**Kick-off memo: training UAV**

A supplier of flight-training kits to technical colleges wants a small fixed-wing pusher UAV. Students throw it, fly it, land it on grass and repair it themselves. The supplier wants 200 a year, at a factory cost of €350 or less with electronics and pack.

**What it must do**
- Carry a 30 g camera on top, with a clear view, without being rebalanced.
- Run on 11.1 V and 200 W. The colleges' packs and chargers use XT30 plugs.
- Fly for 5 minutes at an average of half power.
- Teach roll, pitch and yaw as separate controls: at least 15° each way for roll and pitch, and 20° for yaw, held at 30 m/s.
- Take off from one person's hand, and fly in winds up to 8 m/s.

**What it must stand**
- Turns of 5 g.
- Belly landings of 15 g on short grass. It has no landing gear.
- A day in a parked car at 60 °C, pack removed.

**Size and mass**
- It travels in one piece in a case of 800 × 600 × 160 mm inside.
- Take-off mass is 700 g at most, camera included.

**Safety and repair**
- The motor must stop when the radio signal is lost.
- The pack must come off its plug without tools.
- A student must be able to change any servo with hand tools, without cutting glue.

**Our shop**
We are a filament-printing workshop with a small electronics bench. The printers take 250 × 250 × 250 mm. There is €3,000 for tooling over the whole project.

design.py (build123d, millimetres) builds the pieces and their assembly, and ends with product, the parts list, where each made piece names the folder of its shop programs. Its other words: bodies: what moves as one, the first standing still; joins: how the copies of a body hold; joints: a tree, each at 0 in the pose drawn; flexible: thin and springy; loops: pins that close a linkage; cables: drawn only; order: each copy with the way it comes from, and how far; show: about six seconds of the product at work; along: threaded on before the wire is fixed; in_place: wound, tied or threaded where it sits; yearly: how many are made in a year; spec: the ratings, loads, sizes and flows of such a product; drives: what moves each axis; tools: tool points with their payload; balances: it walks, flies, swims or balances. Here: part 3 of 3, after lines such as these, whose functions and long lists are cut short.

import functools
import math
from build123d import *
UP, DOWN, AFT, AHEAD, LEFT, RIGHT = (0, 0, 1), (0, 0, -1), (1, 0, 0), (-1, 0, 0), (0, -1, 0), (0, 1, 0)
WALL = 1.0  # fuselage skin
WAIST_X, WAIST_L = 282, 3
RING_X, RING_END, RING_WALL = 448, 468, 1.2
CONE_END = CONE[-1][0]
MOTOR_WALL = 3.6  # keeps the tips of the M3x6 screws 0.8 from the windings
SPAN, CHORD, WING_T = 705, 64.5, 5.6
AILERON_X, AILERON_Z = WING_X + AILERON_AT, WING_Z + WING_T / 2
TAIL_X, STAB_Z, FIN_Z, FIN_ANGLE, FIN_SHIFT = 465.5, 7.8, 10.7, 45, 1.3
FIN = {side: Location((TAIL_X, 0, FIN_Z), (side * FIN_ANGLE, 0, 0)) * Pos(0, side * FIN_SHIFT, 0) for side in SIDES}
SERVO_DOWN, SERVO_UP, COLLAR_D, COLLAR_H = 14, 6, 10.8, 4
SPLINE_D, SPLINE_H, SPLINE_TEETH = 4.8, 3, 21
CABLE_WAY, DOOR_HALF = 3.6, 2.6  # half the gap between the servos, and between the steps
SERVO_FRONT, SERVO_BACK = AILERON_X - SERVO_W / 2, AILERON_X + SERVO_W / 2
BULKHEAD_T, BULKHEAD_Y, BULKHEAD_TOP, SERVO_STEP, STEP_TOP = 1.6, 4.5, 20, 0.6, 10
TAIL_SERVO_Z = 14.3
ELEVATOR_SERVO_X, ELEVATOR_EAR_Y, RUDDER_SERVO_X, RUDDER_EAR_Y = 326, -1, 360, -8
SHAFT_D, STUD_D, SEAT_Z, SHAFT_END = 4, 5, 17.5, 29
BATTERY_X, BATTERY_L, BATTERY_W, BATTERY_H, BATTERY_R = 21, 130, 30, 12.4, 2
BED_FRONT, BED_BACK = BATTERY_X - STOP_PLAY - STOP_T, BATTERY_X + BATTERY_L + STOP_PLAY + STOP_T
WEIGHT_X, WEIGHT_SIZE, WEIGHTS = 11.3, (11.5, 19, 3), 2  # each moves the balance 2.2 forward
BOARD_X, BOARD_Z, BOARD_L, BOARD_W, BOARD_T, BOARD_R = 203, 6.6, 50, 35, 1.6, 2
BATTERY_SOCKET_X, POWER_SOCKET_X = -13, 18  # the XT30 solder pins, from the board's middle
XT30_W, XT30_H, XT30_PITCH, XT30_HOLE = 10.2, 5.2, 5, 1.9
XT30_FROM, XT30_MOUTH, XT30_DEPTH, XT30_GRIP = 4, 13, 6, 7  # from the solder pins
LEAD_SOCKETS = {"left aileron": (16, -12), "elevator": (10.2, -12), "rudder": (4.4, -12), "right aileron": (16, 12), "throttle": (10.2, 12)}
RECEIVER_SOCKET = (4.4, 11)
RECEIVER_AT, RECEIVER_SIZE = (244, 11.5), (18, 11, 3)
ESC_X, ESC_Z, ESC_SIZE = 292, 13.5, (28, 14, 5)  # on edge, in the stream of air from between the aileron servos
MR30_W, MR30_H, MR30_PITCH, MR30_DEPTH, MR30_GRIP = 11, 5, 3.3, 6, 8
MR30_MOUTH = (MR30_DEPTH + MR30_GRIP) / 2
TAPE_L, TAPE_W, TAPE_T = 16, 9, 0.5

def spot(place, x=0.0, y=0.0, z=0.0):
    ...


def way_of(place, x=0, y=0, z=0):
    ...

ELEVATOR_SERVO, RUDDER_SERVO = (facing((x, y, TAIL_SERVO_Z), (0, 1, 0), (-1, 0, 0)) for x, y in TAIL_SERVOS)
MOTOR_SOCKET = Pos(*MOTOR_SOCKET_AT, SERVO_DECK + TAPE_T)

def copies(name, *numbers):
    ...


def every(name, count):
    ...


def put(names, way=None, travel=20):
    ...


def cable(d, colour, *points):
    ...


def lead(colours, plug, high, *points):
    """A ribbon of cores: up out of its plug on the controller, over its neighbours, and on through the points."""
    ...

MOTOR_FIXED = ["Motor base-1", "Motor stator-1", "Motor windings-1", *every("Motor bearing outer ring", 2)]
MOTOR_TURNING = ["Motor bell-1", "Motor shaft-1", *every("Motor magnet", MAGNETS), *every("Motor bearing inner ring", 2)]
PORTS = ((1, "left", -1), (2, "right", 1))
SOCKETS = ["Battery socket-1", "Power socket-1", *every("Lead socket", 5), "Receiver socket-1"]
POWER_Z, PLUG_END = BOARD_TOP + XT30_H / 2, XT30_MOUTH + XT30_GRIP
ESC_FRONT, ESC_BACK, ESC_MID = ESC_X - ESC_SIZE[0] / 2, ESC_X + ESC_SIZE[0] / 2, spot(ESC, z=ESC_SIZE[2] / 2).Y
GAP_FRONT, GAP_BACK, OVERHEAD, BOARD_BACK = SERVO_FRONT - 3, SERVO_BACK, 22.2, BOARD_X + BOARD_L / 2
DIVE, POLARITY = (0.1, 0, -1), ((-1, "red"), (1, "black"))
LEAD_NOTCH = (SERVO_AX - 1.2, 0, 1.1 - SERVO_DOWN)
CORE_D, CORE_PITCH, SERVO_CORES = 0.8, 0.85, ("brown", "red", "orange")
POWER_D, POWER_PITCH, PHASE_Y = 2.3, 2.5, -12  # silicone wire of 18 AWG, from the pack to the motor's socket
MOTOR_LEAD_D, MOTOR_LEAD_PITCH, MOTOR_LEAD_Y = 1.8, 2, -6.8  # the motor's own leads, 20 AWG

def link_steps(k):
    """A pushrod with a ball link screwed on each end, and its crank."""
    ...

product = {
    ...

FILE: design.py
    # Rails: 11.1 V from the 3S pack (38 A at most), by XT30 through the controller's 30 A fuse, its shunt and a second XT30 to the 35 A speed controller, 18 AWG; plus lies on the left;
    #   three phase leads of 18 AWG from there, by an MR30 plug and the motor's own short leads, to the motor (18 A running, 28 A peak), which is commutated without sensors and braked electrically.
    # 5 V, 3 A from the controller's step-down converter, which has a 3 A fuse of its own ahead of the motor's: four servos (0.7 A each stalled, potentiometer inside) and the receiver,
    #   each by its own lead, cut to length and crimped to a keyed plug.
    # 3.3 V, 0.1 A from the controller's regulator: processor, gyro and accelerometer, barometer, current amplifier, all on the board.
    # Stop: the throttle lead carries no pulses until the transmitter arms it, and none on loss of signal; the battery plug is the hard disconnect, and the nose pulls off it by hand.
    # The pack has no protection chip, which would cut the servos in flight: the controller watches its voltage, and the speed controller stops the motor at 9.6 V.
    "cables": [
        *[cable(POWER_D, colour, (BATTERY_X + BATTERY_L, way * 6.8, POWER_Z), (BED_BACK + 2, way * 6.6, POWER_Z), (BOARD_X + BATTERY_SOCKET_X - PLUG_END, way * XT30_PITCH / 2, POWER_Z)) for way, colour in POLARITY],
        *[cable(POWER_D, colour, (BOARD_X + POWER_SOCKET_X + PLUG_END, way * XT30_PITCH / 2, POWER_Z), (GAP_FRONT, 0, POWER_Z + way * 1.6), (GAP_BACK - 4, 0, POWER_Z + way * 1.6), (ESC_FRONT, ESC_MID - 1, POWER_Z + way * 1.6))
          for way, colour in POLARITY],
        *[cable(POWER_D, "black", (ESC_BACK, ESC_MID, ESC_Z + 1 + 3.3 * k), (ESC_BACK + 7.2, ESC_MID - 3.5 + 1.5 * k, ESC_Z + 4.8 + 2 * k, (1 + k, -1.6, 1.9)),
                (ELEVATOR_SERVO_X - 6, 3.5 * k - 7, OVERHEAD, (1, -0.5, 0)), (ELEVATOR_SERVO_X + 12, PHASE_Y + POWER_PITCH * k, OVERHEAD),
                (RUDDER_SERVO_X + 18, PHASE_Y + POWER_PITCH * k, OVERHEAD), tuple(spot(MOTOR_SOCKET, -MR30_MOUTH, MR30_PITCH * k, MR30_H / 2))) for k in (-1, 0, 1)],
        *[cable(MOTOR_LEAD_D, "black", tuple(spot(MOTOR_SOCKET, MR30_MOUTH + MR30_GRIP, MR30_PITCH * k, MR30_H / 2)), (RING_X + 2, MOTOR_LEAD_Y + MOTOR_LEAD_PITCH * k, 9), (TAIL_X, MOTOR_LEAD_Y + MOTOR_LEAD_PITCH * k, 11.3),
                (CONE_END - MOTOR_WALL, 1.4 * k - 6.6, 9.4 - 1.4 * k), (CONE_END + 4, 1.4 * k - 6.6, 9.4 - 1.4 * k)) for k in (-1, 0, 1)],
        # The servos' leads dive behind the board and run along the floor, which leaves room for two fingers at the speed controller's plug
        *[core for _, side, way in PORTS for core in lead(
            SERVO_CORES, LEAD_SOCKETS[f"{side} aileron"], 3, (BOARD_BACK + 1, way * 11, 12, DIVE), (236, way * 8.5, 5.3, (1, -way * 0.5, 0)), (247, way * 2.6, 3.4, (1, -way * 0.3, -0.3)), (GAP_FRONT, way * 1.3, 2.2),
            (SERVO_FRONT + 2, way * 1.3, 2.2), (AILERON_X + 1, way * (CABLE_WAY + 0.6), 2.2, (1, way * 1.4, 0)))],
        *lead(SERVO_CORES, LEAD_SOCKETS["elevator"], 4, (222.5, -12, 20.2), (BOARD_BACK + 2.2, -11.5, 12.4, DIVE), (236.5, -8.5, 6.4, (1, 0.5, 0)), (GAP_FRONT, 0, 4), (GAP_BACK, 0, 4),
              (WAIST_X + 1, -5, 7, (1, -0.6, 0.3)), tuple(spot(ELEVATOR_SERVO, *LEAD_NOTCH))),
        *lead(SERVO_CORES, LEAD_SOCKETS["rudder"], 5, (223, -12, 21.2), (BOARD_BACK + 3.4, -12, 12.8, DIVE), (237, -8.5, 7.5, (1, 0.5, 0)), (GAP_FRONT, 0, 5.4), (GAP_BACK, 0, 5.4),
              (WAIST_X + 1, -6.5, 8.6, (1, -0.8, 0.3)), (ELEVATOR_SERVO_X - 8, RUDDER_EAR_Y + LEAD_NOTCH[2], TAIL_SERVO_Z), tuple(spot(RUDDER_SERVO, *LEAD_NOTCH))),
        *lead(("black", "white"), LEAD_SOCKETS["throttle"], 4, (222.5, 11.5, 20.2, (1, -0.2, 0)), (231, 4.5, 16.4, (1, -1, -0.2)), (240, 0, 16), (GAP_BACK - 4, 0, 16), (ESC_FRONT, ESC_MID - 1, 16)),
        *lead(("black", "red", "yellow", "green"), RECEIVER_SOCKET, 5, (223, 14.5, 21.2, (1, 0.1, 0)), (RECEIVER_AT[0] - 7, 14.8, WALL + TAPE_T + 1.5, (0.1, 0, -1))),
    ],
    "order": [
        put("Centre fuselage-1"),
        put([*copies("Insert", 1, 2), "Short insert-1"], UP, 25),
        {"put": every("Servo pad", 2), "path": [[-4, 0, 0], [0, 0, 25]]},
        # Each aileron servo is let down along its pad, pushed out through its window, and forward behind its step
        *[{"put": [f"Aileron servo case-{n}", f"Aileron servo output-{n}"], "path": [[SERVO_STEP + 0.05, 0, 0], [0, -way * (COLLAR_H + SPLINE_H + 0.05), 0], [0, 0, 30]]} for n, _, way in PORTS],
        put("Tape pad-1", UP, 30), put("Receiver-1", UP, 30),
        put(every("Spar", 2), RIGHT, 360),
        *[step for n, side, way in PORTS for step in (
            put(f"{side.title()} inner wing-1", (0, way, 0), 310),
            put(f"{side.title()} outer wing-1", (0, way, 0), 120),
            {"group": f"{side} horn", "steps": [put(f"Aileron horn-{n}"), put(f"Drive pin-{n}", (0, -way, 0), 10), put(f"Pin screw-{n}", (0, way, 0), 10)]},
            put(f"@{side} horn", (0, way, 0), 10),
            put(f"Spline screw-{n}", (0, way, 0), 10),
            put(f"Aileron crank-{n}", UP, 20),
            put([f"Inner aileron-{n}", f"Outer aileron-{n}"], AFT, 30),
            put(f"Aileron rod-{n}", (0, way, 0), 330))],
        {"group": "elevator linkage", "steps": [*link_steps(0), put("Elevator horn-1", LEFT, 10), put("Stud nut-1", LEFT, 10)]},
        {"group": "left linkage", "steps": link_steps(1)},
        {"group": "right linkage", "steps": link_steps(2)},
        {"group": "rudder linkage", "steps": [put("Rudder horn-1"), put("@left linkage", RIGHT, 40), put("@right linkage", RIGHT, 10), put(copies("Stud nut", 2, 3), LEFT, 10)]},
        {"group": "servo unit", "steps": [
            put("Servo tray-1"),
            *[put([f"Tail servo case-{n}", f"Tail servo output-{n}"], RIGHT, 25) for n in (1, 2)],
            put(every("Ear screw", 4), RIGHT, 12),
            put("Tape pad-2", LEFT), put("Speed controller-1", LEFT), put("Tape pad-3", UP), put("Motor socket-1", UP),
            put("@rudder linkage", RIGHT, 35), put("Spline screw-4", RIGHT, 10),
            {"put": ["@elevator linkage"], "path": [[0, 4, 0], [10, 0, 0], [0, -4, 0], [0, 0, 30]]}, put("Spline screw-3", RIGHT, 10)]},
        {"group": "fixed tail", "steps": [
            put("Tail ring-1"), put("Left stabilizer-1", LEFT, 12), put("Right stabilizer-1", RIGHT, 12),
            put(["Left fin-1", "Right fin-1"], UP, 15), put(every("Fin pin", 4), UP, 15)]},
        {"group": "power unit", "steps": [put("Tail cone-1"), put(copies("Short insert", 2, 3), AHEAD, 10), put(MOTOR_FIXED + MOTOR_TURNING, AFT), put(every("Motor screw", 4), AHEAD)]},
        {"group": "tail", "steps": [
            put("@fixed tail"), put("@servo unit", AHEAD, 30),
            put([*every("Left tail strip", 2), *every("Right tail strip", 2)], AFT, 25),
            *[put(f"Elevator rod-{n}", (0, way, 0), 170) for n, _, way in PORTS],
            *[put(f"Rudder rod-{n}", way_of(FIN[way], y=way), 170) for n, _, way in PORTS],
            put("@power unit", AFT), put(every("Lower cone screw", 2), AHEAD, 30), {"put": ["Motor plug-1"], "path": [[7, 0, 0], [0, 0, 2.4], [0, -35, 0]]}]},
        put("Rear fuselage-1", AFT), put(copies("Insert", 3, 4), AFT, 10),
        # For service the whole tail slides out again with its servos, once the three screws are out and its leads unplugged.
        put("@tail", AFT, 190), put(every("Cone screw", 2), AFT, 35), put("Tray screw-1", UP, 25),
        {"group": "controller", "steps": [put("Flight controller-1"), put(SOCKETS, UP)]},
        {"group": "equipment", "steps": [
            put("Equipment tray-1"), put(every("Nose catch", 2), UP), *[put(weight, UP) for weight in every("Trim weight", WEIGHTS)],
            put("@controller", UP, 25), put(every("Board screw", 4), UP)]},
        put("@equipment", AHEAD, 30),
        {"put": ["Power plug-2"], "path": [[XT30_DEPTH + 0.25, 0, 0], [0, 0, 20]]},
        put([*every("Lead plug", 5), "Receiver plug-1"], UP),
        put("Top cover-1", UP), put(every("Cover screw", 2), UP),
        put("Propeller-1", AFT), put("Propeller nut-1", AFT),
        put("Battery-1", UP), {"put": ["Battery strap-1"], "in_place": "tied"}, put("Power plug-1", AHEAD, 8),
        put("Nose-1", AHEAD, 220),
    ],
    "show": [{"move": {"propeller": 720 * (k + 1), "left aileron": roll, "right aileron": -roll, "elevator": pitch, "right rudder": yaw}, "seconds": 0.8, "steady": True}
             for k, (roll, pitch, yaw) in enumerate(((20, 0, 0), (-20, 0, 0), (0, -20, 0), (0, 20, 0), (0, 0, 23), (0, 0, -23), (15, -12, 15), (0, 0, 0)))],
    # So built it balances at 65% of the chord, 9 ahead of the neutral point, which the large tail puts at 79%; each aircraft is trimmed to that by the weights in its nose.
    "spec": {"size": [CONE_END + SHAFT_END, SPAN, None], "grams": 480, "volts": 11.1, "watts": 200},
}
